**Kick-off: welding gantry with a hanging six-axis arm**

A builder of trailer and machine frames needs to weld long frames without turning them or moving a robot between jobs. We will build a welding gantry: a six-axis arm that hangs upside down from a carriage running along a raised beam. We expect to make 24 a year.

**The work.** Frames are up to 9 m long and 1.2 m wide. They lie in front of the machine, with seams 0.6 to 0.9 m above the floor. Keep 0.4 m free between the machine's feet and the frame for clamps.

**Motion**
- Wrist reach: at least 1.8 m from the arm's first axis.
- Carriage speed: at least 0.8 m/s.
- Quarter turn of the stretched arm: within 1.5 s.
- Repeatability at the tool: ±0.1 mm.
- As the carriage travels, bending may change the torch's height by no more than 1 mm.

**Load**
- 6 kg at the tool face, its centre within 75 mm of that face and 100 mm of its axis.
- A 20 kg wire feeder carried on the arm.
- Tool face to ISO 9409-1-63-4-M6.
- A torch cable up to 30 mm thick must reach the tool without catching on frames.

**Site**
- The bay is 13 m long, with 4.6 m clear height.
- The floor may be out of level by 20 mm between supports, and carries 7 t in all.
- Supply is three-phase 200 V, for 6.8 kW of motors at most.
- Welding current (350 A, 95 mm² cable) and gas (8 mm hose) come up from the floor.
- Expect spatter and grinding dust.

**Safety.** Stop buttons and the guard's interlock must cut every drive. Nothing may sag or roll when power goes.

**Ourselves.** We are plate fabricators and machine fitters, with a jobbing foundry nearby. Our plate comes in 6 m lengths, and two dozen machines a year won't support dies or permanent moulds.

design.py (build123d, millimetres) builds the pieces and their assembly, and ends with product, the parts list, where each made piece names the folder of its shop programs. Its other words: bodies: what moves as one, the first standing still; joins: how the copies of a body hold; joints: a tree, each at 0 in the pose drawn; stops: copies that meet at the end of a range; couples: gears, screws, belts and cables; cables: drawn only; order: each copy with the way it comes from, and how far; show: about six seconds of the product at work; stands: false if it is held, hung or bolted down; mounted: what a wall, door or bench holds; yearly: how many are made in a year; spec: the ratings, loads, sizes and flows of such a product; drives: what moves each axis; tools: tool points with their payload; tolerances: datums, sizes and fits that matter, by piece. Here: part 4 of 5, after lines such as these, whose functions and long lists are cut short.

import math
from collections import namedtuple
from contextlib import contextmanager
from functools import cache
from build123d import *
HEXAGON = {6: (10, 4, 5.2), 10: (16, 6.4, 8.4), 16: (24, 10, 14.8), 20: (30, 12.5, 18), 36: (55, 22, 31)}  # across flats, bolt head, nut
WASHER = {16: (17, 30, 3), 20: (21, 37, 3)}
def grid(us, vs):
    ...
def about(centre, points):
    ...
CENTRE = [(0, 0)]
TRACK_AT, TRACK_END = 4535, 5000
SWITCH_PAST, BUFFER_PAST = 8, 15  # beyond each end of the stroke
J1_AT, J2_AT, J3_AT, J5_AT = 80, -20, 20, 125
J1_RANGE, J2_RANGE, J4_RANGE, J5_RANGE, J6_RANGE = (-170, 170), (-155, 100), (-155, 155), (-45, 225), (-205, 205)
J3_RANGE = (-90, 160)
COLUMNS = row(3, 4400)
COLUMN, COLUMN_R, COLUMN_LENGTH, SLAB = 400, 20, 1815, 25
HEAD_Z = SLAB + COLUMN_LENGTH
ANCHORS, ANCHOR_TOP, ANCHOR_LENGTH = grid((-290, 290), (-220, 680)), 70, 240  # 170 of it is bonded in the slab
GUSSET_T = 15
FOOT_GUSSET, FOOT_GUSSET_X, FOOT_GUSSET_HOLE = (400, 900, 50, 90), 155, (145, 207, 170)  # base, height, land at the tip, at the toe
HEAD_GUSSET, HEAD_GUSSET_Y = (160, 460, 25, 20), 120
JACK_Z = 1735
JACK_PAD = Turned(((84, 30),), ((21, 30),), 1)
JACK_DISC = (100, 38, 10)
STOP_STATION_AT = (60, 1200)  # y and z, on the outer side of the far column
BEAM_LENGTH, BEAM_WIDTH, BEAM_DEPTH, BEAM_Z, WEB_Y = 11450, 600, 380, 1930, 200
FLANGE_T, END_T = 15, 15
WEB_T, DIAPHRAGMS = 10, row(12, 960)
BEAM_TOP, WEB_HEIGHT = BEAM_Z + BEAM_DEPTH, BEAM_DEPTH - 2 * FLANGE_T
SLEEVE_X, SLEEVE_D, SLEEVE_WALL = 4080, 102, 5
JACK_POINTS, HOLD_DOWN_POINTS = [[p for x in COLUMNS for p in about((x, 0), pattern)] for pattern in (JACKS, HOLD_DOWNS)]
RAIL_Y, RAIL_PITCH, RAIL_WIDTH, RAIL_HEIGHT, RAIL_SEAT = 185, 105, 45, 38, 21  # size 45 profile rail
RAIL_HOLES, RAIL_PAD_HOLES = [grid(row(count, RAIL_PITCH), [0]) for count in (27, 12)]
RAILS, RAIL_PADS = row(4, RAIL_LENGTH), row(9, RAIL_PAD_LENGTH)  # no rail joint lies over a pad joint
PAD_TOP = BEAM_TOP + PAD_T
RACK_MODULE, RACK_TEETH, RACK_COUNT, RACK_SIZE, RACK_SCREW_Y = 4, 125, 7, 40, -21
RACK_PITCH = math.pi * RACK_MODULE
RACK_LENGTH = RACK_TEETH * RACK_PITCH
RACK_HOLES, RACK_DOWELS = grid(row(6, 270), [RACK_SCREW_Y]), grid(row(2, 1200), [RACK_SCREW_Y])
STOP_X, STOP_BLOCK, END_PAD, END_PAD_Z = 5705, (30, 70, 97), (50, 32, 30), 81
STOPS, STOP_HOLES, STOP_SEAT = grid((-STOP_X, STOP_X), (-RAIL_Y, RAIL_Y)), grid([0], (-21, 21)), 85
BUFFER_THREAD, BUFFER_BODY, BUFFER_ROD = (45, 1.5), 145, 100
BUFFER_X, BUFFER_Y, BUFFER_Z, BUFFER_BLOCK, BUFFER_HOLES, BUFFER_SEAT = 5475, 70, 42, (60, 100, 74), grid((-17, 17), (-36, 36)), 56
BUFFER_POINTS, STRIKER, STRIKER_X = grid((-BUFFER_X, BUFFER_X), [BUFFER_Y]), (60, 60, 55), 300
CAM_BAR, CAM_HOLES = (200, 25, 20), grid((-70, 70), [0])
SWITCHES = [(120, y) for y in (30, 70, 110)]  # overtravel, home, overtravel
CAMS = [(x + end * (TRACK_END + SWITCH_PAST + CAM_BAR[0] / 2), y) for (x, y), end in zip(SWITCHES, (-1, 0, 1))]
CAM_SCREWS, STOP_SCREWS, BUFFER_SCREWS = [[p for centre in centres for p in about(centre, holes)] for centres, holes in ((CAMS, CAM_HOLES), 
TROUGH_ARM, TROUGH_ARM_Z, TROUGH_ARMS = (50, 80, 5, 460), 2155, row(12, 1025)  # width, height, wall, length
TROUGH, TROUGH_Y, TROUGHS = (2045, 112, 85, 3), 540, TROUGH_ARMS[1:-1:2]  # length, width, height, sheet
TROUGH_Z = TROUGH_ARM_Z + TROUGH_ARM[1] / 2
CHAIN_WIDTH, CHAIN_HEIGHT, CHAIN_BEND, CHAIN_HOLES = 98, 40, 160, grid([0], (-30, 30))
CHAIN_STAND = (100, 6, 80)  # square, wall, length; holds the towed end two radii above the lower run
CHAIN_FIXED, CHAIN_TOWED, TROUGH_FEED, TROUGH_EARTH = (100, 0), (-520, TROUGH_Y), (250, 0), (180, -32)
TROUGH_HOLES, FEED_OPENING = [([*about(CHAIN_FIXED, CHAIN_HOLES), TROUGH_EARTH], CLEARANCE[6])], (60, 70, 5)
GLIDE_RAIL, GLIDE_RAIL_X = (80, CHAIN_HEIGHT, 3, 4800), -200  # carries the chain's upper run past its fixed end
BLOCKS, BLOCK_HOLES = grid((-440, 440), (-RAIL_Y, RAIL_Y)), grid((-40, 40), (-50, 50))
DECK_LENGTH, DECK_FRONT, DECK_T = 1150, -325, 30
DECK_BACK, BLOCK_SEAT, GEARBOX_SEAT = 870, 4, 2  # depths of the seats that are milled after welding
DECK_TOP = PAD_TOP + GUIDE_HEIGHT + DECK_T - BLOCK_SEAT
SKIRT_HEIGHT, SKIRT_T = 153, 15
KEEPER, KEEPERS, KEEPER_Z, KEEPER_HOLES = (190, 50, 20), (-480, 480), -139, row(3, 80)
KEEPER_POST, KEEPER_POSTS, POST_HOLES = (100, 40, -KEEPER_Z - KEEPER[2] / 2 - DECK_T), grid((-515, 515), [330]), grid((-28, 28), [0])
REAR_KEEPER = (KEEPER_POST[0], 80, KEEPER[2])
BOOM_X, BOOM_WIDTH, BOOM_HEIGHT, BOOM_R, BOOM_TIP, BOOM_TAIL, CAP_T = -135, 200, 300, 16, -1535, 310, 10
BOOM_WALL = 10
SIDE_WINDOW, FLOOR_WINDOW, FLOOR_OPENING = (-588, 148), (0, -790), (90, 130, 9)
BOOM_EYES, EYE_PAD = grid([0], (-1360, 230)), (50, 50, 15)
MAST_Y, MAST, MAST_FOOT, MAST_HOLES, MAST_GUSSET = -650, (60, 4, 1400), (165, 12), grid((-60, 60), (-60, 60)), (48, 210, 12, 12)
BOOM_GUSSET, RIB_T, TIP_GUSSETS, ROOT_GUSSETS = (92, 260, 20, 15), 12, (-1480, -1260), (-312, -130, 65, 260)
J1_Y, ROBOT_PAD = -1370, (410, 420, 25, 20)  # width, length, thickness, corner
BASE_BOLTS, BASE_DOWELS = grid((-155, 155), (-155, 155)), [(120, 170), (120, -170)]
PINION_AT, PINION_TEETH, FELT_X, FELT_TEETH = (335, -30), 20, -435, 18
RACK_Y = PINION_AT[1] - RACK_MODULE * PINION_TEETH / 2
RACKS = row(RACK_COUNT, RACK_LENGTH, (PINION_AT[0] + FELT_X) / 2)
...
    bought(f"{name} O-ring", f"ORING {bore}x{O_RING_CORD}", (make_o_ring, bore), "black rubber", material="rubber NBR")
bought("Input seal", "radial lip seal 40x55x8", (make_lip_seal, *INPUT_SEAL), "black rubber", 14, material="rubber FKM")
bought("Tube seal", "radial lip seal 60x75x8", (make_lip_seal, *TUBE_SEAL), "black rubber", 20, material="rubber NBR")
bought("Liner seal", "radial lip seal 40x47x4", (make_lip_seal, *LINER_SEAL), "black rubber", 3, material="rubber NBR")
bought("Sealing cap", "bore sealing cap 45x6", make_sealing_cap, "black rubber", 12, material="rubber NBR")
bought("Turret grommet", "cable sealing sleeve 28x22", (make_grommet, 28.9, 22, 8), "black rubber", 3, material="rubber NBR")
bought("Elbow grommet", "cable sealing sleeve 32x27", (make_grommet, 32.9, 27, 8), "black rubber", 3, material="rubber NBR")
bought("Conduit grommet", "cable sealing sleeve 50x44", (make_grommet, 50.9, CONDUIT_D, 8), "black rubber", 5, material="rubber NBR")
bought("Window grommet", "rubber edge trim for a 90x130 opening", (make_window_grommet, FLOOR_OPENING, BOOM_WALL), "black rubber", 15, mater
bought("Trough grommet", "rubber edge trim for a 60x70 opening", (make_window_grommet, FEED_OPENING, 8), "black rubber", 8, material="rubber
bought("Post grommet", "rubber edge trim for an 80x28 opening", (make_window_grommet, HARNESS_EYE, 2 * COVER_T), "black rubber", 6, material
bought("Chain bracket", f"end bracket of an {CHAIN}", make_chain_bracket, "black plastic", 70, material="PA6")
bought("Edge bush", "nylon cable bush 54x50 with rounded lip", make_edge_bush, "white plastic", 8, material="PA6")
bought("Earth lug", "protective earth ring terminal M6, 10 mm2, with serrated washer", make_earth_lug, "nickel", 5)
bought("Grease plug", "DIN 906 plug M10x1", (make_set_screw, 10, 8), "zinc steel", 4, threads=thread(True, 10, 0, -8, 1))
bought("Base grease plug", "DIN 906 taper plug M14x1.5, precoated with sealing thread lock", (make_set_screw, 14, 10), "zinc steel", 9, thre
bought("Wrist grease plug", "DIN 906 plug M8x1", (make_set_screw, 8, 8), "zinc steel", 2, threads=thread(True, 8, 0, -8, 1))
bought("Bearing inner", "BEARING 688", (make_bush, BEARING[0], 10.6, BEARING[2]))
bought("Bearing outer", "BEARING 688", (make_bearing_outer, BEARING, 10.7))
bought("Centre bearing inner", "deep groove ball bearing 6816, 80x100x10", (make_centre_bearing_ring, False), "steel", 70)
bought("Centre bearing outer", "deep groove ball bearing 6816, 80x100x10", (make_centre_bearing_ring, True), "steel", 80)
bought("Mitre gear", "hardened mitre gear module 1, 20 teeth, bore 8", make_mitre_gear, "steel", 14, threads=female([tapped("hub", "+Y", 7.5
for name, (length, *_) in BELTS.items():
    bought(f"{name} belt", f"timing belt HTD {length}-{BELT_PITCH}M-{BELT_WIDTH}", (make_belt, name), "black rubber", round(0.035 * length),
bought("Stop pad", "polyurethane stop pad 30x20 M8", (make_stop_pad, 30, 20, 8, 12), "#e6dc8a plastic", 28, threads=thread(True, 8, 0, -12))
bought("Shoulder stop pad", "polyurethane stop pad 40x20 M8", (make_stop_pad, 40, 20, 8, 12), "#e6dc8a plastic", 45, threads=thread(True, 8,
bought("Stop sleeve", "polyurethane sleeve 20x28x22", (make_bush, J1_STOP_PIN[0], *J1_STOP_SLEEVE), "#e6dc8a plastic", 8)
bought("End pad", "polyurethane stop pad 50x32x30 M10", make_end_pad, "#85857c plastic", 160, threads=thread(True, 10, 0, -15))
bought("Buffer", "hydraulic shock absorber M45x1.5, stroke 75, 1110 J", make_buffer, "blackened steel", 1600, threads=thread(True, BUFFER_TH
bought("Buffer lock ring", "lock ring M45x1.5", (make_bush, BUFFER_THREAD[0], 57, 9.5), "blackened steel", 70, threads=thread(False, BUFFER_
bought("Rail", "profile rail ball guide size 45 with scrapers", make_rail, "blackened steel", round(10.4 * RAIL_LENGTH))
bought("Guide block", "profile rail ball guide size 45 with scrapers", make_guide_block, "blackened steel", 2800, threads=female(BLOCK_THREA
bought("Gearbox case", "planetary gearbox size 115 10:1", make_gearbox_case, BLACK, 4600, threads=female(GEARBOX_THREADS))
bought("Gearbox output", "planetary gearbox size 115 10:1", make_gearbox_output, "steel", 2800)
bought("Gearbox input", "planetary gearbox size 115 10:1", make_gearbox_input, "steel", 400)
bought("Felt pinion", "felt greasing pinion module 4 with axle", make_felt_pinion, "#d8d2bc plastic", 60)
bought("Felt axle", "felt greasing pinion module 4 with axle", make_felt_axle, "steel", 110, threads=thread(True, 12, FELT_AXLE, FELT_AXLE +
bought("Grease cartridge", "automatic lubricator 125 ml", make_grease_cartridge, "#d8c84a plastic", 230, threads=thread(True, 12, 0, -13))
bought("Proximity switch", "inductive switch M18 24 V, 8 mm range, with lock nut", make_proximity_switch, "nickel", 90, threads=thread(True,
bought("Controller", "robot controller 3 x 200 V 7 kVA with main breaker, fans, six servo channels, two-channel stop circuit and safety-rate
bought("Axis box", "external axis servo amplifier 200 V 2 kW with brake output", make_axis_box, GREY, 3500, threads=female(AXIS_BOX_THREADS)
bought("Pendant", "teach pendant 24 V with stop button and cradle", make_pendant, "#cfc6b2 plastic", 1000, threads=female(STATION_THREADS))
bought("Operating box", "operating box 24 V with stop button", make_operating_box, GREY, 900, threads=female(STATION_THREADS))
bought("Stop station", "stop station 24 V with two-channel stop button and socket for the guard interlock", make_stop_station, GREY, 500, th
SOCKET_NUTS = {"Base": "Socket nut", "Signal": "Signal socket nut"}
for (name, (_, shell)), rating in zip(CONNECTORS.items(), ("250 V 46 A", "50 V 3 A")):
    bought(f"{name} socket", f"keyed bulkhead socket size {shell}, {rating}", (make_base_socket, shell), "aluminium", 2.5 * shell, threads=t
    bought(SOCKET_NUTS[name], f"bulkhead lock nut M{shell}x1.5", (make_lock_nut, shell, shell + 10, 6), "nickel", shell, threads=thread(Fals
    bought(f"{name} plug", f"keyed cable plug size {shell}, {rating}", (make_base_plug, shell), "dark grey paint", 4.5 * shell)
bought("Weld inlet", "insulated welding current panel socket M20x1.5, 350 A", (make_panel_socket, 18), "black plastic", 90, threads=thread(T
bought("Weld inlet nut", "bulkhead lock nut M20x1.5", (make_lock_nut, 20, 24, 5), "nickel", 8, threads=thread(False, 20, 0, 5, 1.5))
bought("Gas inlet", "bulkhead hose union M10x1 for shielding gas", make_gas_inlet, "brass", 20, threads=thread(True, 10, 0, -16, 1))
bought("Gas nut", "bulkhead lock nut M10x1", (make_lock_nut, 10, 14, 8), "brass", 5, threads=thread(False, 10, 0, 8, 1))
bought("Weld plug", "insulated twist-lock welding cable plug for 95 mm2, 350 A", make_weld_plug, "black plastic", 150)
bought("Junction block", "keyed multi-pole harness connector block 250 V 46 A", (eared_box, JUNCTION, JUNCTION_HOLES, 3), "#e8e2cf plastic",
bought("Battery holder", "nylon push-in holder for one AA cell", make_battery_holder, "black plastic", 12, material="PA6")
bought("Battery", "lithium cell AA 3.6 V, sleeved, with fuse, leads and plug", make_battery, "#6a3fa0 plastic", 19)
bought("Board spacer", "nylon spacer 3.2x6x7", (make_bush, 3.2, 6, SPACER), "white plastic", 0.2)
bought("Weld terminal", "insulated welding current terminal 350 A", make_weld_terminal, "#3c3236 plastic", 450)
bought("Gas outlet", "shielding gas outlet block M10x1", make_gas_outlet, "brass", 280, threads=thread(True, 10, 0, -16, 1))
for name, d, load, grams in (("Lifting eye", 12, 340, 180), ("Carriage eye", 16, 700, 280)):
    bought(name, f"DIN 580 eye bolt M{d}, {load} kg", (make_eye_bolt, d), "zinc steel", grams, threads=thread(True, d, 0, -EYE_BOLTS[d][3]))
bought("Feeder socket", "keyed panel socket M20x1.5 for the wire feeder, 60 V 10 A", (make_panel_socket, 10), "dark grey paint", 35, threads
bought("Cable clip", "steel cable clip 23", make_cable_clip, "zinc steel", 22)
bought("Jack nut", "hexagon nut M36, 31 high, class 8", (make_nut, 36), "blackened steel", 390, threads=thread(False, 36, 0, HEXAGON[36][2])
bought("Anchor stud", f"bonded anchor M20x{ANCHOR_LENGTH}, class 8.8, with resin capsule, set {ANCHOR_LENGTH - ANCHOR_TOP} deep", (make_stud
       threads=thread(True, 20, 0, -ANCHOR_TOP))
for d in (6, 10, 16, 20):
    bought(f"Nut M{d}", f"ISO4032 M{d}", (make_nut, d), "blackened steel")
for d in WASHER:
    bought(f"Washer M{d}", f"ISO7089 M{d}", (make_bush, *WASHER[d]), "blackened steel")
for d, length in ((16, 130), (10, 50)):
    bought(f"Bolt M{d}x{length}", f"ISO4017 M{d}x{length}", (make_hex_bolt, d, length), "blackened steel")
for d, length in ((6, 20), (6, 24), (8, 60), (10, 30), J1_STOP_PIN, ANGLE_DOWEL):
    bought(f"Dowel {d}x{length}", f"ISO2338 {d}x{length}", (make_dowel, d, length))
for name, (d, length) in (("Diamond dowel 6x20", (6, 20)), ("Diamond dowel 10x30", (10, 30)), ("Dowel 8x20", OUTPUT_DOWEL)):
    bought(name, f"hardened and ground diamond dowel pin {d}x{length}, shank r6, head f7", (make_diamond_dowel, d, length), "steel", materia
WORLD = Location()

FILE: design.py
FEED_FLOOR = Pos(TROUGHS[2], TROUGH_Y, TROUGH_Z + TROUGH[3])
DECK = Pos(TRACK_AT, 0, DECK_TOP)
TOW = DECK * Pos(*CHAIN_TOWED, CHAIN_STAND[0])
BOOM = DECK * Pos(BOOM_X, 0, 0)
BASE = BOOM * Plane((0, J1_Y, -ROBOT_PAD[2]), x_dir=(0, -1, 0), z_dir=(0, 0, -1)).location
TURRET = BASE * Rot(0, 0, J1_AT)
LOWER = TURRET * Pos(SHOULDER[0], 0, SHOULDER[1]) * Rot(0, -J2_AT, 0)
ELBOW = LOWER * Pos(0, 0, LOWER_ARM) * Rot(0, -J3_AT, 0)
FORE = ELBOW * Pos(0, 0, ELBOW_OFFSET)
WRIST = FORE * Pos(FOREARM, 0, 0) * Rot(0, 180 - J5_AT, 0)
FLIP = Rot(180, 0, 0)

# ======== Assembly, step by step
PLACES, BODIES, JOINS, JOINTS, COUPLES, DRIVES, ORDER = {}, {"gantry": []}, [], [], [], [], [[]]
UP, DOWN = WAYS["+Z"], WAYS["-Z"]


def at(frame, *point):
    return [round(v, 3) for v in (frame * Pos(*point or (0, 0, 0))).position]


def toward(frame, side="+Z"):
    return [round(v, 6) for v in (frame * Pos(WAYS.get(side, side))).position - frame.position]


def copy(piece, body, *places):
    names = [f"{piece}-{len(PLACES.setdefault(piece, [])) + k + 1}" for k in range(len(places))]
    PLACES[piece] += places
    BODIES.setdefault(body, []).extend(names)
    return names


def step(names, way=None, travel=0, **more):
    ORDER[-1].append({"put": names, **({"from": list(way), "travel": travel} if way else {}), **more})
    return names


def put(piece, body, places, way=None, travel=0, **joined):
    """One step. A keyword names a kind of join, and the copies that each new copy is joined to."""
    names = step(copy(piece, body, *places if isinstance(places, list) else [places]), way, travel)
    JOINS.extend([name, other, kind] for kind, others in joined.items() for name in names for other in others)
    return names


@contextmanager
def group(name, way=None, travel=0, **more):
    ORDER.append([])
    yield
    steps = ORDER.pop()
    ORDER[-1].append({"group": name, "steps": steps})
    step(["@" + name], way, travel, **more)


def screws(d, length, body, frame, side, level, points, sideways=0, coated=False):
    """A pattern of class 12.9 cap screws, set with thread locker; sideways: the height at which each is first brought in from outside the pattern;
    coated: bought with the locker on the thread, to DIN 267-27."""
    piece = bought(f"Screw M{d}x{length}" + (" with thread lock" if coated else ""), f"ISO4762 M{d}x{length}", (make_cap_screw, d, length), "blackened steel")
    if not sideways:
        put(piece, body, [frame * on(side, level, p) for p in points], toward(frame, side), length + 2)
    for p in points if sideways else []:
        moves = [Vector(WAYS[side]) * sideways, spot(side, 0, p).normalized() * 250]
        step(copy(piece, body, frame * on(side, level, p)), path=[toward(frame, tuple(move)) for move in moves])


def screw_in(piece, body, frame, cut, sunk=0):
    places = [place * Pos(0, 0, -sunk) for place in mouths(cut, frame)]
    return put(piece, body, places, toward(places[0]), 30)


def blank_off(body, frame, cuts):
    """Short screws keep the threads for accessories clean."""
    for cut in cuts:
        screws(cut.size, 2 * cut.size, body, frame * cut.frame, cut.side, cut.level, cut.points)


def dowel_pair(piece, body, face, points, holder):
    """A round dowel locates; a diamond dowel, its lands across the line between them, clocks."""
    (u, v), (x, y), sunk = *points, face * Pos(0, 0, -10)
    put(piece, body, sunk * Pos(u, v), toward(face), 15, press=holder)
    put("Diamond dowel 6x20", body, sunk * Pos(x, y) * Rot(0, 0, math.degrees(math.atan2(y - v, x - u))), toward(face), 15, press=holder)


def set_screw(d, length, body, frame, shaft_radius, z):
    piece = bought(f"Set screw M{d}x{length}", f"ISO4026 M{d}x{length}", (make_set_screw, d, length), "blackened steel")
    put(piece, body, frame * on("+Y", shaft_radius + length, (0, z)), toward(frame, "+Y"), length + 4)


def wheel(piece, spec, body, frame, side, screw_length):
    """A gear or pulley slides over its key and is locked by its set screw."""
    name, cut = put(piece, body, frame, toward(frame, side), length_of(spec.blank) + 15)[0], spec.cuts[0]
    set_screw(cut.size, screw_length, body, frame, spec.blank.inner[0][0] / 2 - (0 if spec.keyway else SHAFT_FLAT), cut.points[0][1])
    return name


def hinge(name, base, moves, frame, limits=None, pose=0):
    JOINTS.append({"name": name, "type": "hinge", "on": base, "moves": moves, "at": at(frame), "axis": toward(frame), **({"range": [v - pose for v in limits]} if limits else {})})


def couple(follows, drive, ratio, follower, driver, **more):
    COUPLES.append({"follows": follows, "drive": drive, **({"ratio": ratio} if ratio else {}), "between": [follower, driver], **more})


def motor(kind, joint, body, frame, turn=0, travel=0):
    """A servo on its body; its rotor is a body of its own."""
    case = [copy(f"{kind} {part}", body, frame)[0] for part in ("stator", "brake", "encoder")]
    rotor = copy(f"{kind} rotor", f"{joint} rotor", frame * Rot(0, 0, turn))
    step(case + rotor, toward(frame, "-Z") if travel else None, travel)
    for (_, place), use, holder in zip(servo_sockets(SERVOS[MOTORS[kind][0]]), ("motor", "encoder"), case[1:]):
        put(f"{PLUGS[kind]} {use} plug", body, frame * place, toward(frame, "+Y"), 5, press=[holder])  # keyed, and locked by a ring or latch
    hinge(f"{joint} rotor", body, f"{joint} rotor", frame)
    rated, peak, speed = RATINGS[joint]
    DRIVES.append({"joint": joint, "by": [case[0], rotor[0]], "rated": rated, "peak": peak, "speed": speed, "brake": True, **({"with": "J5"} if joint == "J6" else {})})
    return rotor


def reducer(joint, body, output_body, frame, inlet_turn=None, sense=1):
    """Case and output, with the input where it comes fitted; returns the names of output and input."""
    names = copy(f"{joint} reducer case", body, frame) + copy(f"{joint} reducer output", output_body, frame if joint not in OUTPUT_TURNS else frame * Rot(0, 0, OUTPUT_TURNS[joint]))
    if inlet_turn is not None:
        names += copy(f"{joint} reducer input", f"{joint} input", frame * Rot(0, 0, inlet_turn))
        hinge(f"{joint} input", body, f"{joint} input", frame)
        couple(f"{joint} input", joint, sense * RATIOS[joint], names[2], names[1], unit=True)
    step(names)
    if joint not in HOLLOW_INPUTS:
        put(f"{joint} O-ring", body, frame * Pos(0, 0, -12), toward(frame, "-Z"), 50)
    return names[1:]


def case_screws(joint, length, body, frame):
    r = REDUCERS[joint]
    screws(r.case_screw, length, body, frame, "+Z", r.flange, r.case_holes)


def coaxial_drive(joint, kind, body, output_body, housing, seat_frame, motor_frame, sense):
    """Seal, reducer and motor of the shoulder or the elbow."""
    put("Input seal", body, motor_frame * Pos(0, 0, 17 - INPUT_SEAL[2]), toward(motor_frame, "-Z"), 50, press=housing)
    with group(f"{joint} reducer", toward(seat_frame), 90):
        output, = reducer(joint, body, output_body, seat_frame)
    case_screws(joint, 40, body, seat_frame)
    with group(f"{joint} motor", toward(motor_frame, "-Z"), 130):
        motor(kind, joint, body, motor_frame)
        inlet, = put(f"{joint} reducer input", f"{joint} rotor", motor_frame, toward(motor_frame), 60)
        screws(*DRAW_BOLT, f"{joint} rotor", motor_frame, "+Z", DRAW_BOLT_SEAT, CENTRE)  # flange sealant under the head keeps the grease out of the keyway
    screws(8, 25, body, motor_frame, "-Z", -SERVOS["Main"].flange, MAIN_HOLES)
    couple(f"{joint} rotor", joint, sense * RATIOS[joint], inlet, output, unit=True)


# Rated and peak torque (force) at the joint: motor x ratio x efficiency, or the reducer's limit where that is lower; speed
# The controller's ramps keep the tilt on J1's bearings under their 2,450 N m; J2's peak in an emergency stop gives 3,650 of the 4,900 N m allowed then.
RATINGS = {"track": (1300, 3900, 1000), "J1": (620, 1850, 195), "J2": (1110, 3060, 200), "J3": (550, 1500, 200), "J4": (25, 95, 420), "J5": (25, 56, 420), "J6": (15, 25, 630)}
OUTPUT_TURNS = {"J1": J1_AT, "J2": J2_AT, "J3": -J3_AT, "J5": 180 - J5_AT}
JOINTS.append({"name": "track", "type": "slide", "on": "gantry", "moves": "carriage", "at": at(DECK, 0, -RAIL_Y, -60), "axis": [1, 0, 0], "range": [-TRACK_END - TRACK_AT, TRACK_END - TRACK_AT]})
hinge("J1", "carriage", "turret", TURRET * Pos(0, 0, TURRET_SEAT), J1_RANGE, J1_AT)
hinge("J2", "turret", "lower arm", LOWER * on("-Y", J2_SEAT), J2_RANGE, J2_AT)
hinge("J3", "lower arm", "elbow", ELBOW * on("-Y", J3_SEAT), J3_RANGE, J3_AT)
hinge("J4", "elbow", "forearm", FORE * on("+X", ELBOW_FRONT + J4_PLATE_T), J4_RANGE)
hinge("J5", "forearm", "wrist", WRIST * on("-Y", CRANK_INNER), J5_RANGE, J5_AT)
hinge("J6", "wrist", "flange", WRIST * Pos(0, 0, BODY_FOOT[1] + 20), J6_RANGE)

# ---- Columns: MAG fillet welds throughout
FEET, STOP_STATION = [], on("-Y", STOP_STATION_AT[0], (COLUMNS[0] - (COLUMN + HANGER_PLATE[0]) / 2, STOP_STATION_AT[1])) * Rot(0, 0, 180)
for number, x in enumerate(COLUMNS, 1):
    with group(f"column {number}", UP if number > 1 else None, 100):
        foot = put("Foot plate", "gantry", Pos(x, 0, 0))
        tube = put("Column tube", "gantry", Pos(x, 0, SLAB), UP, 50, weld=foot)
        head = put("Head plate", "gantry", Pos(x, 0, HEAD_Z), UP, 50, weld=tube)
        put("Foot gusset", "gantry", [on("+X", x + u - GUSSET_T / 2, (COLUMN / 2, SLAB)) for u in (-FOOT_GUSSET_X, FOOT_GUSSET_X)], WAYS["+Y"], 600, weld=foot + tube)
        for side in (-1, 1):
            put("Head gusset", "gantry", [Plane((x + side * COLUMN / 2, y - side * GUSSET_T / 2, HEAD_Z), (side, 0, 0), (0, side, 0)).location for y in (-HEAD_GUSSET_Y, HEAD_GUSSET_Y)],
                (side, 0, 0), 200, weld=head + tube)
        if number == 1:
            put("Hanger plate", "gantry", STOP_STATION, WAYS["-X"], 40, weld=tube)
    FEET += foot
anchor_points = [p for x in COLUMNS for p in about((x, 0), ANCHORS)]
STUDS = put("Anchor stud", "gantry", [Pos(*p, ANCHOR_TOP) for p in anchor_points], UP, 80)
put("Washer M20", "gantry", [Pos(*p, SLAB) for p in anchor_points], UP, 60)
put("Nut M20", "gantry", [Pos(*p, SLAB + 3) for p in anchor_points], UP, 60)
for number, point in enumerate(JACK_POINTS, 1):
    with group(f"jack {number}", DOWN, 160):
        put("Jack screw", "gantry", Pos(*point, JACK_Z + HEXAGON[36][1]))
        put("Jack nut", "gantry", Pos(*point, HEAD_Z - JACK_DISC[2] - HEXAGON[36][2]), UP, 200)
        put("Jack disc", "gantry", Pos(*point, HEAD_Z - JACK_DISC[2]), UP, 170)
put("Jack pad", "gantry", [Pos(*p, BEAM_Z - length_of(JACK_PAD)) for p in JACK_POINTS], UP, 100)

# ---- Beam
with group("beam", UP, 100):
    middle = BEAM_Z + BEAM_DEPTH / 2
    bottoms, webs, tops, trough_arms = {}, {}, {}, {}
    for half in (1, -1):
        bottom = bottoms[half] = put("Bottom flange", "gantry", Pos(0, 0, BEAM_Z) * Rot(0, 0, 90 - 90 * half), UP if bottoms else None, 50, weld=bottoms.get(1, []))
        diaphragms = put("Diaphragm", "gantry", [on("+X", x - WEB_T / 2, (0, middle)) for x in DIAPHRAGMS if x * half > 0], UP, 50, weld=bottom)
        for side, y in (("-Y", WEB_T - WEB_Y), ("+Y", WEB_Y - WEB_T)):
            webs[half, side] = put("Web", "gantry", on(side, y, (0, middle)) * Rot(0, 0, 90 - 90 * half), WAYS[side], 120, weld=bottom + diaphragms + webs.get((1, side), []))
        both = webs[half, "-Y"] + webs[half, "+Y"]
        put("Lifting sleeve", "gantry", on("-Y", 0, (half * SLEEVE_X, middle)), WAYS["-Y"], 520, weld=both)
        trough_arms |= {x: put("Trough arm", "gantry", Pos(x, WEB_Y, TROUGH_ARM_Z), WAYS["+Y"], 120, weld=both[1:])[0] for x in TROUGH_ARMS if x * half > 0}
        tops[half] = put(f"{'Right' if half > 0 else 'Left'} top flange", "gantry", Pos(0, 0, BEAM_TOP - FLANGE_T), UP, 50, weld=both + tops.get(1, []))
        put("End plate", "gantry", on("+X" if half > 0 else "-X", half * BEAM_LENGTH / 2, (0, middle)), (half, 0, 0), 50, weld=bottom + tops[half] + both)
    for x in RAIL_PADS:
        put("Rail pad", "gantry", [Pos(x, y, BEAM_TOP) * Rot(0, 0, turn) for y, turn in ((-RAIL_Y, 0), (RAIL_Y, 180))], UP, 50, weld=tops[1 if x >= 0 else -1])
    rack_pads = [put("Rack pad", "gantry", Pos(x, RACK_Y, BEAM_TOP), UP, 50, weld=tops[1 if x >= 0 else -1])[0] for x in RACKS]
    troughs = [put("Cable trough", "gantry", Pos(x, TROUGH_Y, TROUGH_Z), UP, 50, weld=[arm for u, arm in trough_arms.items() if abs(u - x) < 0.6 * TROUGH[0]])[0] for x in TROUGHS]
    put("Glide rail", "gantry", Pos(GLIDE_RAIL_X, TROUGH_Y, TROUGH_Z + TROUGH[3] + CHAIN_HEIGHT / 2), UP, 90, weld=troughs[2:])

for side in (-1, 1):
    for piece, z, points in (("Washer M20", 0, JACK_POINTS), ("Nut M20", 3, JACK_POINTS), ("Washer M16", 0, HOLD_DOWN_POINTS), ("Bolt M16x130", 3, HOLD_DOWN_POINTS)):
        step(copy(piece, "gantry", *[Pos(*p, BEAM_Z + FLANGE_T + z) for p in points if p[1] * side > 0]), path=[[0, 0, 130], [0, 150 * side, 0]])
    for piece, z in (("Washer M16", 0), ("Nut M16", WASHER[16][2])):
        step(copy(piece, "gantry", *[on("-Z", HEAD_Z - z, p) for p in HOLD_DOWN_POINTS if p[1] * side > 0]), path=[[0, 0, -40], [0, 150 * side, 0]])
for x in RAILS:  # each is clamped against its shoulder while the screws are tightened
    put("Rail", "gantry", [Pos(x, y, PAD_TOP) for y in (-RAIL_Y, RAIL_Y)], UP, 60)
screws(12, 40, "gantry", WORLD, "+Z", PAD_TOP + RAIL_SEAT, [p for rail in grid(RAILS, (-RAIL_Y, RAIL_Y)) for p in about(rail, RAIL_HOLES)])
for pair in (BLOCKS[:2], BLOCKS[2:]):
    put("Guide block", "carriage", [Pos(TRACK_AT + x, y, PAD_TOP) for x, y in pair], WAYS["+X"], 1800)
racks = []
for x, pad in zip(RACKS, rack_pads):  # each is set to its neighbour's pitch with a companion rack, screwed down, then reamed with its pad and pinned
    frame = Pos(x, RACK_Y, PAD_TOP)
    racks += put("Rack", "gantry", frame, UP, 60)
    screws(10, 55, "gantry", frame, "+Z", RACK_SIZE, RACK_HOLES)
    put("Dowel 8x60", "gantry", [frame * Pos(*p, RACK_SIZE - 60) for p in RACK_DOWELS], UP, 65, press=[pad])
for point in CAMS:
    put("Switch flag", "gantry", Pos(*point, BEAM_TOP), UP, 70)
    screws(8, 20, "gantry", Pos(*point, BEAM_TOP), "+Z", CAM_BAR[2] - 10, CAM_HOLES)
put("Chain bracket", "gantry", FEED_FLOOR * Pos(*CHAIN_FIXED), UP, 90)
screws(6, 16, "gantry", FEED_FLOOR * Pos(*CHAIN_FIXED), "+Z", 6, CHAIN_HOLES)
put("Earth lug", "gantry", FEED_FLOOR * Pos(*TROUGH_EARTH) * Rot(0, 0, 180), UP, 90)
screws(6, 12, "gantry", FEED_FLOOR, "+Z", LUG_T, [TROUGH_EARTH])
put("Nut M6", "gantry", [FEED_FLOOR * on("-Z", -TROUGH[3], p) for p in TROUGH_HOLES[0][0]], DOWN, 15)
put("Trough grommet", "gantry", FEED_FLOOR * Pos(*TROUGH_FEED, 2.5), UP, 15, press=troughs[2:3])
STOP_FRAMES, BUFFER_FRAMES = [[Pos(x, y, BEAM_TOP) * Rot(0, 0, 0 if x > 0 else 180) for x, y in points] for points in (STOPS, BUFFER_POINTS)]
put("Buffer block", "gantry", BUFFER_FRAMES, UP, 70)
screws(12, 70, "gantry", WORLD, "+Z", BEAM_TOP + BUFFER_SEAT, BUFFER_SCREWS)
BUFFERS = []
for frame in BUFFER_FRAMES:
    BUFFERS += put("Buffer", "gantry", frame * on("-X", TRACK_END + BUFFER_PAST + STRIKER_X + STRIKER[0] / 2 + BUFFER_ROD - BUFFER_X, (0, BUFFER_Z)), toward(frame, "+X"), 185)
    put("Buffer lock ring", "gantry", frame * on("+X", BUFFER_BLOCK[0] / 2, (0, BUFFER_Z)), toward(frame, "+X"), 100)
put("Stop block", "gantry", STOP_FRAMES, UP, 70)
screws(12, 100, "gantry", WORLD, "+Z", BEAM_TOP + STOP_SEAT, STOP_SCREWS)
for frame in STOP_FRAMES:
    put("End pad", "gantry", frame * on("-X", -STOP_BLOCK[0] / 2, (0, END_PAD_Z)), toward(frame, "-X"), 20)

# ---- Carriage
HANGER_FRAMES = [DECK * Plane((HANGER_X - HANGER[0] / 2, DECK_BACK + HANGER[0] + HANGER_PLATE[0] / 2, z), (0, 1, 0), (1, 0, 0)).location for z in HANGER_PLATE_Z]
POST_FRAMES = [DECK * Pos(*p, -DECK_T - KEEPER_POST[2]) for p in KEEPER_POSTS]
with group("carriage", UP, 1200):
    deck = put("Carriage plate", "carriage", DECK * Pos(0, 0, -DECK_T))
    put("Skirt", "carriage", DECK * on("-Y", DECK_FRONT), WAYS["-Y"], 40, weld=deck)
    put("Adjuster block", "carriage", DECK * Pos(*ADJUSTER_AT), UP, 30, weld=deck)
    put("Chain stand", "carriage", DECK * Pos(*CHAIN_TOWED), UP, 30, weld=deck)
    STRIKERS = put("Striker", "carriage", [DECK * Pos(x, BUFFER_Y, -DECK_T - STRIKER[2]) for x in (-STRIKER_X, STRIKER_X)], DOWN, 30, weld=deck)
    put("Keeper post", "carriage", POST_FRAMES, DOWN, 30, weld=deck)
    boom = put("Cantilever", "carriage", BOOM, UP, 40, weld=deck)
    put("Cantilever cap", "carriage", BOOM * on("-Y", BOOM_TIP), WAYS["-Y"], 40, weld=boom)
    put("Eye pad", "carriage", [BOOM * Pos(*p, BOOM_HEIGHT) for p in BOOM_EYES], UP, 30, weld=boom)
    robot_pad = put("Robot pad", "carriage", BASE * Pos(0, 0, -ROBOT_PAD[2]), DOWN, 40, weld=boom)
    for stations, under in ((ROOT_GUSSETS, deck), (TIP_GUSSETS, robot_pad)):
        for side in (-1, 1):
            put("Cantilever gusset", "carriage", [BOOM * Plane((side * BOOM_WIDTH / 2, y + side * RIB_T / 2, 0), (side, 0, 0), (0, -side, 0)).location for y in stations],
                UP, 320, weld=boom + under)
    hanger = put("Hanger tube", "carriage", DECK * Pos(HANGER_X, DECK_BACK + HANGER[0] / 2, -HANGER[2]), WAYS["+Y"], 40, weld=deck)
    put("Hanger plate", "carriage", HANGER_FRAMES, WAYS["+Y"], 40, weld=hanger)
    put("Carriage eye", "carriage", [BOOM * Pos(*p, BOOM_HEIGHT + EYE_PAD[2]) for p in BOOM_EYES], UP, 35)


def rack_turn(x, teeth):
    """The turn of a pinion at x that sets a tooth in a gap of the rack."""
    first_gap = RACKS[0] - RACK_LENGTH / 2
    return -90 + math.degrees((first_gap - x) % RACK_PITCH / (RACK_MODULE * teeth / 2))


def rack_at(x):
    return min(zip(RACKS, racks), key=lambda rack: abs(rack[0] - x))[1]


ORDER.append(ORDER[-1][-2]["steps"])
felt_frame = Pos(TRACK_AT + FELT_X, FELT_AT[1], DECK_TOP - DECK_T - FELT_AXLE)
felt = step(copy("Felt pinion", "felt pinion", felt_frame * Rot(0, 0, rack_turn(TRACK_AT + FELT_X, FELT_TEETH))) + copy("Felt axle", "carriage", felt_frame), DOWN, 30)[0]
ORDER.pop()
hinge("felt pinion", "carriage", "felt pinion", felt_frame)
couple("felt pinion", "track", -360 / (RACK_PITCH * FELT_TEETH), felt, rack_at(TRACK_AT + FELT_X))
for x in KEEPERS:
    put("Keeper", "carriage", DECK * Pos(x, DECK_FRONT + KEEPER[1] / 2, KEEPER_Z - KEEPER[2] / 2), DOWN, 40)
    screws(10, 35, "carriage", DECK, "-Y", DECK_FRONT - SKIRT_T, [(x + u, KEEPER_Z) for u in KEEPER_HOLES])
for frame in POST_FRAMES:
    put("Rear keeper", "carriage", frame * Pos(0, 0, -REAR_KEEPER[2]), DOWN, 40)
    screws(12, 40, "carriage", frame, "-Z", -REAR_KEEPER[2], POST_HOLES)
screws(12, 40, "carriage", DECK, "+Z", 0, DECK_CUTS[0].points)
GEARBOX = DECK * Pos(*PINION_AT, GEARBOX_PLATE[2] - GEARBOX_SEAT)
TRACK_MOTOR = GEARBOX * Pos(0, 0, GEARBOX_HEIGHT) * Rot(0, 0, 90) * FLIP
put("Gearbox plate", "carriage", DECK * Pos(*PINION_AT, -GEARBOX_SEAT), UP, 40)
with group("track gearbox", UP, 130):
    shaft_frame = GEARBOX * Rot(0, 0, rack_turn(TRACK_AT + PINION_AT[0], PINION_TEETH))
    _, carrier, sun = step(copy("Gearbox case", "carriage", GEARBOX) + copy("Gearbox output", "track pinion", shaft_frame) + copy("Gearbox input", "track rotor", TRACK_MOTOR))
    pinion = wheel("Track pinion", TRACK_PINION, "track pinion", shaft_frame * Pos(0, 0, -GEARBOX_NOSE[1] - 1 - GEARBOX_SHAFT[1]), "-Z", 12)
screws(8, 30, "carriage", GEARBOX, "+Z", 14, GEARBOX_HOLES)
with group("mesh adjuster", WAYS["+Y"], 45):
    put("Bolt M10x50", "carriage", DECK * on("+Y", PINION_AT[1] + GEARBOX_PLATE[1] / 2 + 50, (ADJUSTER_AT[0], 12)))
    put("Nut M10", "carriage", DECK * on("+Y", ADJUSTER_AT[1] + ADJUSTER[1] / 2, (ADJUSTER_AT[0], 12)), WAYS["-Y"], 50)
screws(12, 40, "carriage", GEARBOX, "+Z", 0, GEARBOX_PLATE_HOLES)
JOINS.append([sun, motor("Track motor", "track", "carriage", TRACK_MOTOR, travel=60)[0], "press"])  # the gearbox's own clamping hub
screws(8, 25, "carriage", TRACK_MOTOR, "-Z", -SERVOS["Track"].flange, GEARBOX_HOLES)
hinge("track pinion", "carriage", "track pinion", GEARBOX)
couple("track pinion", "track", -360 / (RACK_PITCH * PINION_TEETH), pinion, rack_at(TRACK_AT + PINION_AT[0]))
couple("track rotor", "track pinion", -10, sun, carrier, unit=True)
put("Grease cartridge", "carriage", DECK * Pos(*FELT_AT), UP, 20)
put("Proximity switch", "carriage", [DECK * Pos(*p) for p in SWITCHES], UP, 80)
guard_frame = DECK * Pos(*GUARD_AT) * Rot(0, 0, 180)
put("Greaser guard", "carriage", guard_frame, UP, 30)
screws(10, 25, "carriage", guard_frame, "+Z", GUARD[2], GUARD_HOLES)
put("Chain bracket", "carriage", TOW, UP, 20)
screws(6, 16, "carriage", TOW, "+Z", 6, CHAIN_HOLES)
put("Earth lug", "carriage", DECK * Pos(*DECK_EARTH), UP, 20)
screws(6, 10, "carriage", DECK, "+Z", LUG_T, [DECK_EARTH])
put("Window grommet", "carriage", BOOM * Pos(*FLOOR_WINDOW, BOOM_WALL), DOWN, 15, press=boom)
for piece, point in zip(("Dowel 10x30", "Diamond dowel 10x30"), BASE_DOWELS):  # the diamond's lands stand across the line to the round dowel
    put(piece, "carriage", BASE * Pos(*point, -15) * Rot(0, 0, 90), DOWN, 20, press=robot_pad)

# ---- Arm, built on the bench
J1_SERVO = TURRET * Pos(*J1_MOTOR, J1_MOTOR_Z) * Rot(0, 0, 90) * FLIP
J2_SERVO, J3_SERVO = TURRET * on("-Y", J2_MOTOR_Y, SHOULDER) * Rot(0, 0, 180), ELBOW * on("-Y", J3_MOTOR_Y)
J4_RING_FACE = ELBOW * on("+X", ELBOW_FRONT + J4_PLATE_T + J4_RING_T) * J4_RING_AT
J4_SERVO = J4_RING_FACE * Rot(0, 0, 90) * FLIP
J5_SERVO, J6_SERVO = [FORE * on("-Y", CRANK_SEAT, centre) * Rot(0, 0, 180) for centre in (J5_MOTOR, J6_MOTOR)]
TURRET_COVER, ARM_PLATE, ELBOW_COVER = TURRET * on("-Y", TURRET_BOX_Y), LOWER * on("-Y", ARM_FACE), ELBOW * on("-Y", ELBOW_BOX_Y)
BRACKETS = {body: cover * BRACKET_AT[body] * Pos(0, 0, COVER_T) for body, cover in (("turret", TURRET_COVER), ("lower arm", ARM_PLATE))}
CLIPS = [("turret", *mouths(BRACKET_CLIP, BRACKETS["turret"])), ("lower arm", ARM_PLATE * Pos(*ARM_CLIP, COVER_T) * Rot(0, 0, 180)),
         ("lower arm", *mouths(BRACKET_CLIP, BRACKETS["lower arm"])), ("elbow", ELBOW_COVER * Pos(*ELBOW_CLIP, COVER_T) * Rot(0, 0, 155))]
LID, SOCKETS = BASE * Pos(0, 0, BOX_TOP), {name: BASE * on("-X", BOX_BACK - COVER_T, point) for name, (point, _) in CONNECTORS.items()}
WELD_SOCKET, GAS_UNION = [BASE * on("-X", BOX_BACK - COVER_T, point) for point in (WELD_INLET, GAS_INLET)]
HARNESS_POST = BASE * Plane((HARNESS_POST_X, 0, BASE_DECK[0]), x_dir=(0, 1, 0), z_dir=(0, 0, -1)).location
HARNESS_BRACKET = TURRET * on("-Y", -J1_PLINTH[1] / 2, (0, HARNESS_SHELF_Z))


def fit_harness_holder(piece, body, frame, middle, clamp, casting):
    """The clamp is closed on the harness's mark on the bench, so that the lines lie untwisted with J1 at zero."""
    put("Dowel 6x16", body, [frame * Pos(*p, -ANGLE_DOWEL[1] / 2) for p in about(middle, ANGLE_DOWELS)], toward(frame), 140, press=casting)
    with group(piece.lower(), toward(frame), 140):
        holder = put(piece, body, frame)
        if piece == "Harness post":
            put("Post grommet", body, frame * on("+Y", COVER_T / 2, (0, HARNESS_EYE_Z)), toward(frame, "+Y"), 15, press=holder)  # the greased lines slide and turn in it
        put("Harness clamp", body, frame * clamp, toward(frame * clamp), 20)
        screws(5, 25, body, frame * clamp, "+Z", CLAMP_SEAT, CLAMP_SCREWS)
    screws(6, 16, body, frame, "+Z", COVER_T, about(middle, ANGLE_SCREWS), coated=True)


def fit_junction(body, cover, point):
    frame = cover * Pos(*point) * FLIP
    put("Junction block", body, frame, toward(frame), 20)
    screws(3, 8, body, frame, "+Z", 5, JUNCTION_HOLES)


def build_turret():
    turret = put("Turret", "turret", TURRET)
    seat_frame = TURRET * on("-Z", TURRET_SEAT)
    put("Tube seal", "turret", TURRET * on("-Z", J1_SEAL_Z + TUBE_SEAL[2]), toward(seat_frame), 80, press=turret)
    put("Dowel 20x50", "turret", TURRET * Pos(J1_STOP_R, 0, J1_PIN_Z), toward(seat_frame), 40, press=turret)
    with group("J1 reducer", toward(seat_frame), 70):
        _, centre_gear = reducer("J1", "turret", "carriage", seat_frame, 180 / J1_TEETH[1])
        journal = TURRET * Pos(0, 0, J1_BEARING_Z)
        inner, _ = step(copy("Centre bearing inner", "J1 input", journal) + copy("Centre bearing outer", "turret", journal), toward(journal), 15)
        JOINS.append([inner, centre_gear, "press"])
    case_screws("J1", 40, "turret", seat_frame)
    put("Motor O-ring", "turret", J1_SERVO * Pos(0, 0, SERVOS["Main"].pilot + O_RING_GAP / 2), toward(TURRET), 130)
    with group("J1 motor", toward(TURRET), 170):
        motor("Main motor", "J1", "turret", J1_SERVO, 90)
        pinion = wheel("J1 pinion", J1_PINION, "J1 rotor", TURRET * Pos(*J1_MOTOR, J1_GEAR_Z - 1), "-Z", 10)
    screws(8, 25, "turret", J1_SERVO, "-Z", -SERVOS["Main"].flange, MAIN_HOLES)
    put("J1 motor hood", "turret", TURRET, toward(TURRET), 90)
    screws(4, 35, "turret", TURRET, "+Z", TOWER_TOP + 25, J1_HOOD_HOLES)
    couple("J1 rotor", "J1 input", -J1_TEETH[1] / J1_TEETH[0], pinion, centre_gear)
    coaxial_drive("J2", "Shoulder motor", "turret", "lower arm", turret, TURRET * on("-Y", J2_SEAT, SHOULDER), J2_SERVO, 1)
    for piece, cuts, sunk in (("Grease plug", TURRET_PORTS, 1), ("Lifting eye", TURRET_EYES, 0), ("Shoulder stop pad", J2_PAD_THREADS, 0)):
        for cut in cuts:
            screw_in(piece, "turret", TURRET, cut, sunk)
    blank_off("turret", TURRET, TURRET_MOUNTS)
    put("Turret grommet", "turret", TURRET * Pos(*J2_LEAD_HOLE, TURRET_DECK - 5), toward(TURRET), 15, press=turret)
    put("Conduit grommet", "turret", TURRET * Pos(TURRET_CONDUIT_X, CONDUIT_Y, TURRET_DECK), toward(TURRET), 15, press=turret)
    fit_harness_holder("Harness bracket", "turret", HARNESS_BRACKET, HARNESS_BRACKET_ROW, CLAMP_ON_BRACKET, turret)
    with group("turret cover", toward(TURRET_COVER), 40):
        put("Turret cover", "turret", TURRET_COVER)
        fit_junction("turret", TURRET_COVER, TURRET_JUNCTION)
        put("Gas outlet", "turret", TURRET_COVER * Pos(*GAS_AT, COVER_T), toward(TURRET_COVER), 20)
        put("Gas nut", "turret", TURRET_COVER * on("-Z", 0, GAS_AT), toward(TURRET_COVER, "-Z"), 20)
    screws(5, 12, "turret", TURRET_COVER, "+Z", COVER_T, TURRET_BOX_HOLES)
    terminal = TURRET_COVER * Pos(*TERMINAL_AT, COVER_T)
    put("Weld terminal", "turret", terminal, toward(terminal), 20)
    screws(4, 40, "turret", terminal, "+Z", 36, TERMINAL_HOLES)

def build_base():
    with group("base", toward(BASE, "-Z"), 145):
        base, tube_frame = put("Base", "carriage", BASE), BASE * Pos(0, 0, BASE_DECK[1] - TUBE_RECESS)
        tube = put("Cable tube", "carriage", tube_frame, toward(BASE), 90, glue=base)  # the collar is set on anaerobic flange sealant, hole over hole
        screw_in("Base grease plug", "carriage", BASE, J1_OUTLET, 1)
        put("Edge bush", "carriage", tube_frame * Pos(0, 0, length_of(CABLE_TUBE)), toward(BASE), 15, press=tube)
        put("Edge bush", "carriage", BASE * on("-Z", BASE_DECK[0]), toward(BASE, "-Z"), 85, press=base)
        put("Dowel 8x20", "carriage", BASE * Pos(*OUTPUT_DOWEL_AT[0], BASE_DECK[1] - OUTPUT_DOWEL[1] / 2), toward(BASE), 150, press=base)
        pin = put("Dowel 20x50", "carriage", BASE * Pos(-J1_STOP_R, 0, J1_STOP_Z + J1_STOP_SLEEVE[1] - J1_STOP_PIN[1]), toward(BASE), 80, press=base)
        put("Stop sleeve", "carriage", BASE * Pos(-J1_STOP_R, 0, J1_STOP_Z), toward(BASE), 60, press=pin)
        put("Output O-ring", "carriage", BASE * Pos(0, 0, BASE_DECK[1] - O_RING_GAP / 2), toward(BASE), 145)
    screws(12, 40, "carriage", BASE, "-Z", BASE_DECK[0], REDUCERS["J1"].out_holes)
    fit_harness_holder("Harness post", "carriage", HARNESS_POST, HARNESS_POST_ROW, CLAMP_ON_POST, base)
    with group("connector plate", toward(BASE, "-X"), 30):
        put("Connector plate", "carriage", BASE * on("+X", BOX_BACK - COVER_T))
        sockets = {}
        for name, frame in SOCKETS.items():
            sockets[name] = frame, put(f"{name} socket", "carriage", frame, toward(frame), 30)
            put(SOCKET_NUTS[name], "carriage", frame * Pos(0, 0, -COVER_T - 6), toward(frame, "-Z"), 25)
        sockets["Weld"] = WELD_SOCKET, put("Weld inlet", "carriage", WELD_SOCKET, toward(WELD_SOCKET), 20)
        put("Gas inlet", "carriage", GAS_UNION, toward(GAS_UNION), 20)
        for nut, point in (("Weld inlet nut", WELD_INLET), ("Gas nut", GAS_INLET)):
            put(nut, "carriage", BASE * on("+X", BOX_BACK, point), toward(BASE, "+X"), 20)
        screws(6, 12, "carriage", BASE, "-X", BOX_BACK - COVER_T, [BASE_EARTH])
        put("Earth lug", "carriage", BASE * on("+X", BOX_BACK, BASE_EARTH) * Rot(0, 0, 180), toward(BASE, "+X"), 15)
        put("Nut M6", "carriage", BASE * on("+X", BOX_BACK + LUG_T, BASE_EARTH), toward(BASE, "+X"), 15)
    screws(5, 12, "carriage", BASE, "-X", BOX_BACK - COVER_T, CONNECTOR_HOLES)
    with group("battery lid", toward(BASE), 30):
        put("Battery lid", "carriage", LID)
        board, battery = LID * Pos(*BOARD_AT) * FLIP, LID * Pos(*BATTERY_AT) * FLIP
        put("Board spacer", "carriage", [board * Pos(*p) for p in BOARD_HOLES], toward(board), 10)
        put("Battery board", "carriage", board * Pos(0, 0, SPACER), toward(board), 10)
        screws(3, 12, "carriage", board, "+Z", SPACER + BOARD[2], BOARD_HOLES)
        holder = put("Battery holder", "carriage", battery, toward(battery), 25)
        screws(3, 8, "carriage", battery, "+Z", 5, BATTERY_HOLES)
        put("Battery", "carriage", battery, toward(battery, "+X"), 90, press=holder)  # held by the holder's springy jaws
    screws(5, 12, "carriage", LID, "+Z", COVER_T, LID_HOLES)
    return sockets


def clamp_hub(joint, frame):
    put(f"{joint} clamp ring", "lower arm", frame, toward(frame), 70)
    screws(10, 45, "lower arm", frame, "+Z", CLAMP_RING_T, REDUCERS[joint].out_holes)


def build_j4_drive(front):
    """Reducer, motor and belt are fitted to the plate and tensioned on the bench."""
    ahead, seat_frame, belt_plane = toward(front), front * Pos(*J4_AXIS, J4_PLATE_T), ELBOW * on("+X", J4_BELT_X)
    middle = {end: toothed_step(PULLEYS[f"J4 {end}"])[1] - PULLEY_FACE / 2 for end in ("motor", "driven")}
    put("J4 plate", "elbow", front)
    with group("J4 reducer", ahead, 40):
        reducer("J4", "elbow", "forearm", seat_frame, 0)
        driven = wheel("J4 driven pulley", PULLEYS["J4 driven"], "J4 input", belt_plane * Pos(*J4_AXIS, middle["driven"]) * FLIP, "+Z", 6)
    case_screws("J4", 35, "elbow", seat_frame)
    with group("J4 motor", ahead, 35):
        put("J4 motor ring", "elbow", J4_RING_FACE * Pos(0, 0, -J4_RING_T))
        motor("Wrist motor", "J4", "elbow", J4_SERVO, travel=40)
        screws(5, 12, "elbow", J4_SERVO, "+Z", J4_RING_T, WRIST_HOLES)
    screws(5, 16, "elbow", J4_RING_FACE, "+Z", 0, J4_RING_SCREWS)
    belt, = put("J4 belt", "elbow", belt_plane * Pos(0, 0, -BELT_WIDTH / 2), toward(front, "-Z"), 15)
    driver = wheel("J4 motor pulley", PULLEYS["J4 motor"], "J4 rotor", belt_plane * J4_RING_AT * Rot(0, 0, 90) * Pos(0, 0, -middle["motor"]), "-Z", 6)
    couple("J4 rotor", "J4 input", None, driver, driven, belt=belt)


def build_elbow():
    housing = put("Elbow housing", "elbow", ELBOW)
    coaxial_drive("J3", "Main motor", "elbow", "lower arm", housing, ELBOW * on("-Y", J3_SEAT), J3_SERVO, -1)
    screw_in("Feeder socket", "elbow", ELBOW, FEEDER_THREADS)
    screw_in("Stop pad", "elbow", ELBOW, J3_PAD_THREAD)
    blank_off("elbow", ELBOW, FEEDER_MOUNTS)
    for cut in J3_PORTS:
        screw_in("Grease plug", "elbow", ELBOW, cut, 2)
    put("Elbow grommet", "elbow", ELBOW * on("+Y", 55, J3_LEAD_HOLE), toward(ELBOW, "+Y"), 15, press=housing)
    put("Conduit grommet", "elbow", ELBOW * on("-Z", 137, ELBOW_CONDUIT), toward(ELBOW, "-Z"), 15, press=housing)
    front = ELBOW * on("+X", ELBOW_FRONT)
    dowel_pair("Dowel 6x24", "elbow", front, GEAR_CASE_DOWELS, housing)
    with group("J4 drive", toward(front), 30):
        build_j4_drive(front)
    screws(6, 25, "elbow", front, "+Z", J4_PLATE_T, GEAR_CASE_HOLES)
    with group("elbow cover", toward(ELBOW_COVER), 40):
        put("Elbow cover", "elbow", ELBOW_COVER)
        fit_junction("elbow", ELBOW_COVER, ELBOW_JUNCTION)
    screws(5, 12, "elbow", ELBOW_COVER, "+Z", COVER_T, ELBOW_BOX_HOLES)


def fit_bearing(shaft_body, frame, side, travel, housing):
    inner, outer = step(copy("Bearing inner", shaft_body, frame) + copy("Bearing outer", "wrist", frame), toward(frame, side), travel)
    JOINS.append([outer, housing, "glue"])
    return inner


def fit_mitre(body, frame, way, travel):
    name = put("Mitre gear", body, frame, way, travel)[0]
    return name, lambda: set_screw(4, 4, body, frame, BEARING[0] / 2 - SHAFT_FLAT, 4 - MITRE[2])


CROSS = WRIST * on("-Y", 0) * Rot(0, 0, 180 / MITRE[1])  # z runs outward along J5, so a level here is -y


def build_wrist():
    body, out = put("Wrist body", "wrist", WRIST)[0], toward(WRIST)
    upright = WRIST * Pos(0, MITRE_Y, 0) * Rot(0, 180, 0)  # z runs from the flange toward the mitre apex
    inner = [fit_bearing("J6 pinion", upright * Pos(0, 0, -29), "-Z", 35, body)]
    put("Short spacer", "wrist", upright * Pos(0, 0, -34), out, 30)
    inner.append(fit_bearing("J6 pinion", upright * Pos(0, 0, -39), "-Z", 25, body))
    driven, lock = fit_mitre("J6 pinion", upright, toward(WRIST, "+Y"), 35)
    pinion = put("J6 pinion", "J6 pinion", upright * Pos(0, 0, -48), out, 50, glue=inner)[0]
    lock()
    with group("cross shaft", toward(CROSS), 30):
        sleeve = put("J6 sleeve", "wrist", CROSS * Pos(0, 0, -BODY_SIDES[0] - 3))[0]
        inner = [fit_bearing("cross shaft", CROSS * Pos(0, 0, MITRE[2] - MITRE_Y + 2), "+Z", 55, sleeve)]
        put("Long spacer", "wrist", CROSS * Pos(0, 0, MITRE[2] - MITRE_Y + 7), toward(CROSS), 50)
        inner.append(fit_bearing("cross shaft", CROSS * Pos(0, 0, MITRE[2] - MITRE_Y + 7 + length_of(LONG_SPACER)), "+Z", 10, sleeve))
        with group("mitre shaft", toward(CROSS, "-Z"), 85):
            put("Cross shaft", "cross shaft", CROSS * Pos(0, 0, -CROSS_SHAFT_Y), glue=inner)
            driver, lock = fit_mitre("cross shaft", CROSS * Pos(0, 0, -MITRE_Y) * Rot(0, 180, 0), toward(CROSS, "-Z"), 20)
            lock()
    put("Sealing cap", "wrist", WRIST * on("+Y", BODY_SIDES[1]), toward(WRIST, "+Y"), 12, press=[body])
    put("Liner seal", "wrist", WRIST * Pos(0, 0, GEAR_FLOOR - LINER_SEAL[2]), out, 25, press=[body])
    screw_in("Wrist grease plug", "wrist", WRIST, J6_PORT, 1)
    ring_frame, seat_frame = WRIST * Pos(0, 0, BODY_FOOT[1] - 2), WRIST * Pos(0, 0, BODY_FOOT[1] + 10)
    put("J6 ring", "wrist", ring_frame, out, 12)
    screws(4, 16, "wrist", seat_frame, "+Z", 0, RING_HOLES)
    turn = -90
    with group("J6 reducer", out, 35):
        reducer("J6", "wrist", "flange", seat_frame, turn)
        gear_wheel = wheel("J6 gear", J6_GEAR, "J6 input", seat_frame * Pos(0, 0, -HOLLOW_INPUTS["J6"][2]) * Rot(0, 0, turn), "-Z", 5)
    case_screws("J6", 20, "wrist", seat_frame)
    put("J6 liner", "flange", seat_frame * Pos(0, 0, REDUCERS["J6"].height + J6_LINER.outer[0][1]) * FLIP, out, 60)
    put("Tool flange", "flange", WRIST * Pos(0, 0, FLANGE_AT - length_of(TOOL_FLANGE)), out, 12)
    screws(3, 8, "flange", WRIST, "+Z", FLANGE_AT - 9, REDUCERS["J6"].out_holes)
    hinge("J6 pinion", "wrist", "J6 pinion", upright * Pos(0, 0, -30))
    hinge("cross shaft", "wrist", "cross shaft", CROSS * Pos(0, 0, 80))
    couple("J6 pinion", "J6 input", J6_TEETH[1] / J6_TEETH[0], pinion, gear_wheel)
    couple("cross shaft", "J6 pinion", 1, driver, driven)


def build_wrist_arm():
    put("Wrist arm", "forearm", FORE)
    seat_frame, left, right = FORE * on("+Y", CRANK_SEAT, J5_AXIS), toward(FORE, "+Y"), toward(FORE, "-Y")
    with group("J5 reducer", left, 55):
        reducer("J5", "forearm", "wrist", seat_frame, 0, -1)  # the unit faces against the joint's axis
    case_screws("J5", 20, "forearm", seat_frame)
    with group("wrist", left, 90):
        build_wrist()
    screws(4, 40, "wrist", WRIST, "+Y", BODY_SIDES[1], REDUCERS["J5"].out_holes)
    for joint, frame in (("J5", J5_SERVO), ("J6", J6_SERVO)):
        with group(f"{joint} motor", left, 130):
            motor("Wrist motor", joint, "forearm", frame)
        screws(5, 16, "forearm", frame, "+Z", CRANK_SEAT - CRANK_FACE, WRIST_HOLES)
    hubs = {"J5 motor": ("J5 rotor", J5_SERVO * Pos(0, 0, CRANK_SEAT - PULLEY_Y)), "J5 driven": ("J5 input", FORE * on("-Y", PULLEY_Y, J5_AXIS)),
            "J6 motor": ("J6 rotor", J6_SERVO * Pos(0, 0, CRANK_SEAT - PULLEY_Y)), "J6 driven": ("cross shaft", CROSS * Pos(0, 0, J6_PULLEY_AT) * Rot(0, 0, 180))}
    for joint, inner, outer in (("J5", "J5 driven", "J5 motor"), ("J6", "J6 motor", "J6 driven")):
        names = {inner: wheel(f"{inner} pulley", PULLEYS[inner], *hubs[inner], "+Z", 6)}
        belt, = put(f"{joint} belt", "forearm", FORE * on("-Y", BELT_Y[joint] + BELT_WIDTH / 2), right, 15)
        shaft, hub = hubs[outer]
        names[outer] = wheel(f"{outer} pulley", PULLEYS[outer], shaft, hub * Pos(0, 0, length_of(PULLEYS[outer].blank)) * FLIP, "-Z", 6)
        couple(f"{joint} rotor", hubs[f"{joint} driven"][0], None, names[f"{joint} motor"], names[f"{joint} driven"], belt=belt)
    put("Belt cover", "forearm", FORE, right, 50)
    screws(4, 50, "forearm", FORE, "-Y", CRANK_FACE - BELT_COVER_SEAT, BELT_COVER_HOLES)
    put("Wrist motor hood", "forearm", FORE, left, 70)
    screws(4, 35, "forearm", FORE, "+Y", CRANK_HOUSE + 25, MOTOR_HOOD_HOLES)
    blank_off("forearm", FORE, CHEEK_THREADS)


def build_forearm():
    ahead, adapter = toward(FORE, "+X"), FORE * on("+X", TUBE_START - J4_ADAPTER.outer[0][1])
    put("J4 liner", "forearm", adapter * Pos(0, 0, J4_ADAPTER.inner[0][1] + J4_ADAPTER.inner[1][1]) * FLIP, ahead, 100)
    with group("forearm tube", ahead, 110):
        tube = put("Forearm tube", "forearm", FORE)
        put("J4 adapter", "forearm", adapter, toward(FORE, "-X"), 10)
        screws(6, 30, "forearm", adapter, "-Z", 0, TUBE_HOLES)
    screws(6, 30, "forearm", adapter, "+Z", length_of(J4_ADAPTER), REDUCERS["J4"].out_holes)  # with a long driver, down the tube
    dowel_pair("Dowel 6x20", "forearm", FORE * on("+X", TUBE_END), CRANK_DOWELS, tube)
    with group("wrist arm", ahead, 20):
        build_wrist_arm()
    screws(10, 30, "forearm", FORE, "-X", TUBE_END - TUBE_FLANGES[1], UPPER_CRANK_BOLTS)
    screws(10, 30, "forearm", FORE, "+X", TUBE_END + CRANK_FLANGE_T, LOWER_CRANK_BOLTS)
    put("Forearm cover", "forearm", FORE, toward(FORE, "-Y"), 40)
    for cut in FOREARM_COVER_HOLES:
        screws(4, 8, "forearm", FORE * cut.frame, cut.side, cut.level, cut.points)


with group("arm", DOWN, HARNESS_POST_HEIGHT):
    build_turret()
    base_sockets = build_base()
    with group("lower arm", toward(LOWER, "-Y"), 100):
        lower_arm = put("Lower arm", "lower arm", LOWER)
        hubs = [LOWER * on("+Y", hub[1], (0, z)) for z, hub in ((0, J2_HUB), (LOWER_ARM, J3_HUB))]
        put("Dowel 8x20", "lower arm", [hub * Pos(*OUTPUT_DOWEL_AT[0], -OUTPUT_DOWEL[1] / 2) for hub in hubs], toward(LOWER, "+Y"), 20, press=lower_arm)
        put("Output O-ring", "lower arm", [hub * Pos(0, 0, -O_RING_GAP / 2) for hub in hubs], toward(LOWER, "+Y"), 15)
    clamp_hub("J2", LOWER * on("-Y", J2_HUB[3]))
    blank_off("lower arm", LOWER, HUB_LUG_THREADS)
    put("Stop pad", "lower arm", LOWER * on("+X", LOWER_ARM_HOLES[0].level, (ARM_PARTING, ARM_PAD_Z)), toward(LOWER, "+X"), 15)
    with group("elbow", toward(ELBOW, "+Y"), 130):
        build_elbow()
    clamp_hub("J3", LOWER * on("-Y", J3_HUB[3], (0, LOWER_ARM)))
    build_forearm()
    put("J4 motor hood", "elbow", J4_RING_FACE, toward(J4_RING_FACE), 125)
    screws(4, 10, "elbow", J4_RING_FACE, "+Z", 5, J4_HOOD_HOLES)
    put("Lower arm cover", "lower arm", ARM_PLATE, toward(ARM_PLATE), 20)
    screws(5, 12, "lower arm", ARM_PLATE, "+Z", COVER_T, ARM_COVER_HOLES)
    for body, frame in BRACKETS.items():
        put("Clip bracket", body, frame, toward(frame), 20)
        screws(4, 8, body, frame, "+Z", COVER_T, BRACKET_HOLES)
    for body, frame in CLIPS:
        put("Cable clip", body, frame, toward(frame), 20)
        screws(4, 6, body, frame, "+Z", 2, CENTRE)
screws(20, 50, "carriage", BASE, "+Z", BASE_FOOT, BASE_BOLTS, sideways=55)
for name, (frame, socket) in base_sockets.items():
    put(f"{name} plug", "carriage", frame, toward(frame), 20, press=socket)  # keyed, and locked by its coupling ring or a twist

# ---- Equipment on the carriage
MAST_FRAME = BOOM * Pos(0, MAST_Y, BOOM_HEIGHT)
with group("mast", UP, 40):
    foot = put("Mast foot", "carriage", MAST_FRAME)
    tube = put("Mast tube", "carriage", MAST_FRAME * Pos(0, 0, MAST_FOOT[1]), UP, 30, weld=foot)
    put("Mast gusset", "carriage", [MAST_FRAME * Rot(0, 0, 90 * k) * on("-Y", 4, (MAST[0] / 2, MAST_FOOT[1])) for k in range(4)], UP, MAST[2], weld=foot + tube)
screws(10, 25, "carriage", MAST_FRAME, "+Z", MAST_FOOT[1], MAST_HOLES)
put("Controller", "carriage", DECK * Pos(*CABINET_AT), UP, 350)
put("Axis box", "carriage", DECK * Pos(*AXIS_BOX_AT), UP, 650)

screws(10, 45, "carriage", DECK, "-Z", -DECK_T, DECK_CUTS[1].points)
for piece, body, frame in zip(("Operating box", "Pendant", "Stop station"), ("carriage", "carriage", "gantry"), (*HANGER_FRAMES, STOP_STATION)):
    put(piece, body, frame * Pos(HANGER_PLATE_HOLES[0][0], 0, HANGER_PLATE[2]), toward(frame), 30)
    screws(6, 16, body, frame, "-Z", 0, HANGER_PLATE_HOLES)


def copies(piece):
    function, *sizes = SHAPES[piece]
    shape = function(*sizes)
    return [place * shape for place in PLACES[piece]]


if __name__ == "__main__":
    assembly = Compound(children=[
        *copies("Foot plate"),  # Foot plate
        *copies("Column tube"),  # Column tube
        *copies("Head plate"),  # Head plate
        *copies("Foot gusset"),  # Foot gusset
        *copies("Head gusset"),  # Head gusset
        *copies("Hanger plate"),  # Hanger plate
        *copies("Anchor stud"),  # Anchor stud
        *copies("Washer M20"),  # Washer M20
        *copies("Nut M20"),  # Nut M20
        *copies("Jack screw"),  # Jack screw
        *copies("Jack nut"),  # Jack nut
        *copies("Jack disc"),  # Jack disc
        *copies("Jack pad"),  # Jack pad
        *copies("Bottom flange"),  # Bottom flange
        *copies("Diaphragm"),  # Diaphragm
        *copies("Web"),  # Web
        *copies("Lifting sleeve"),  # Lifting sleeve
        *copies("Trough arm"),  # Trough arm
        *copies("Right top flange"),  # Right top flange
        *copies("End plate"),  # End plate
        *copies("Left top flange"),  # Left top flange
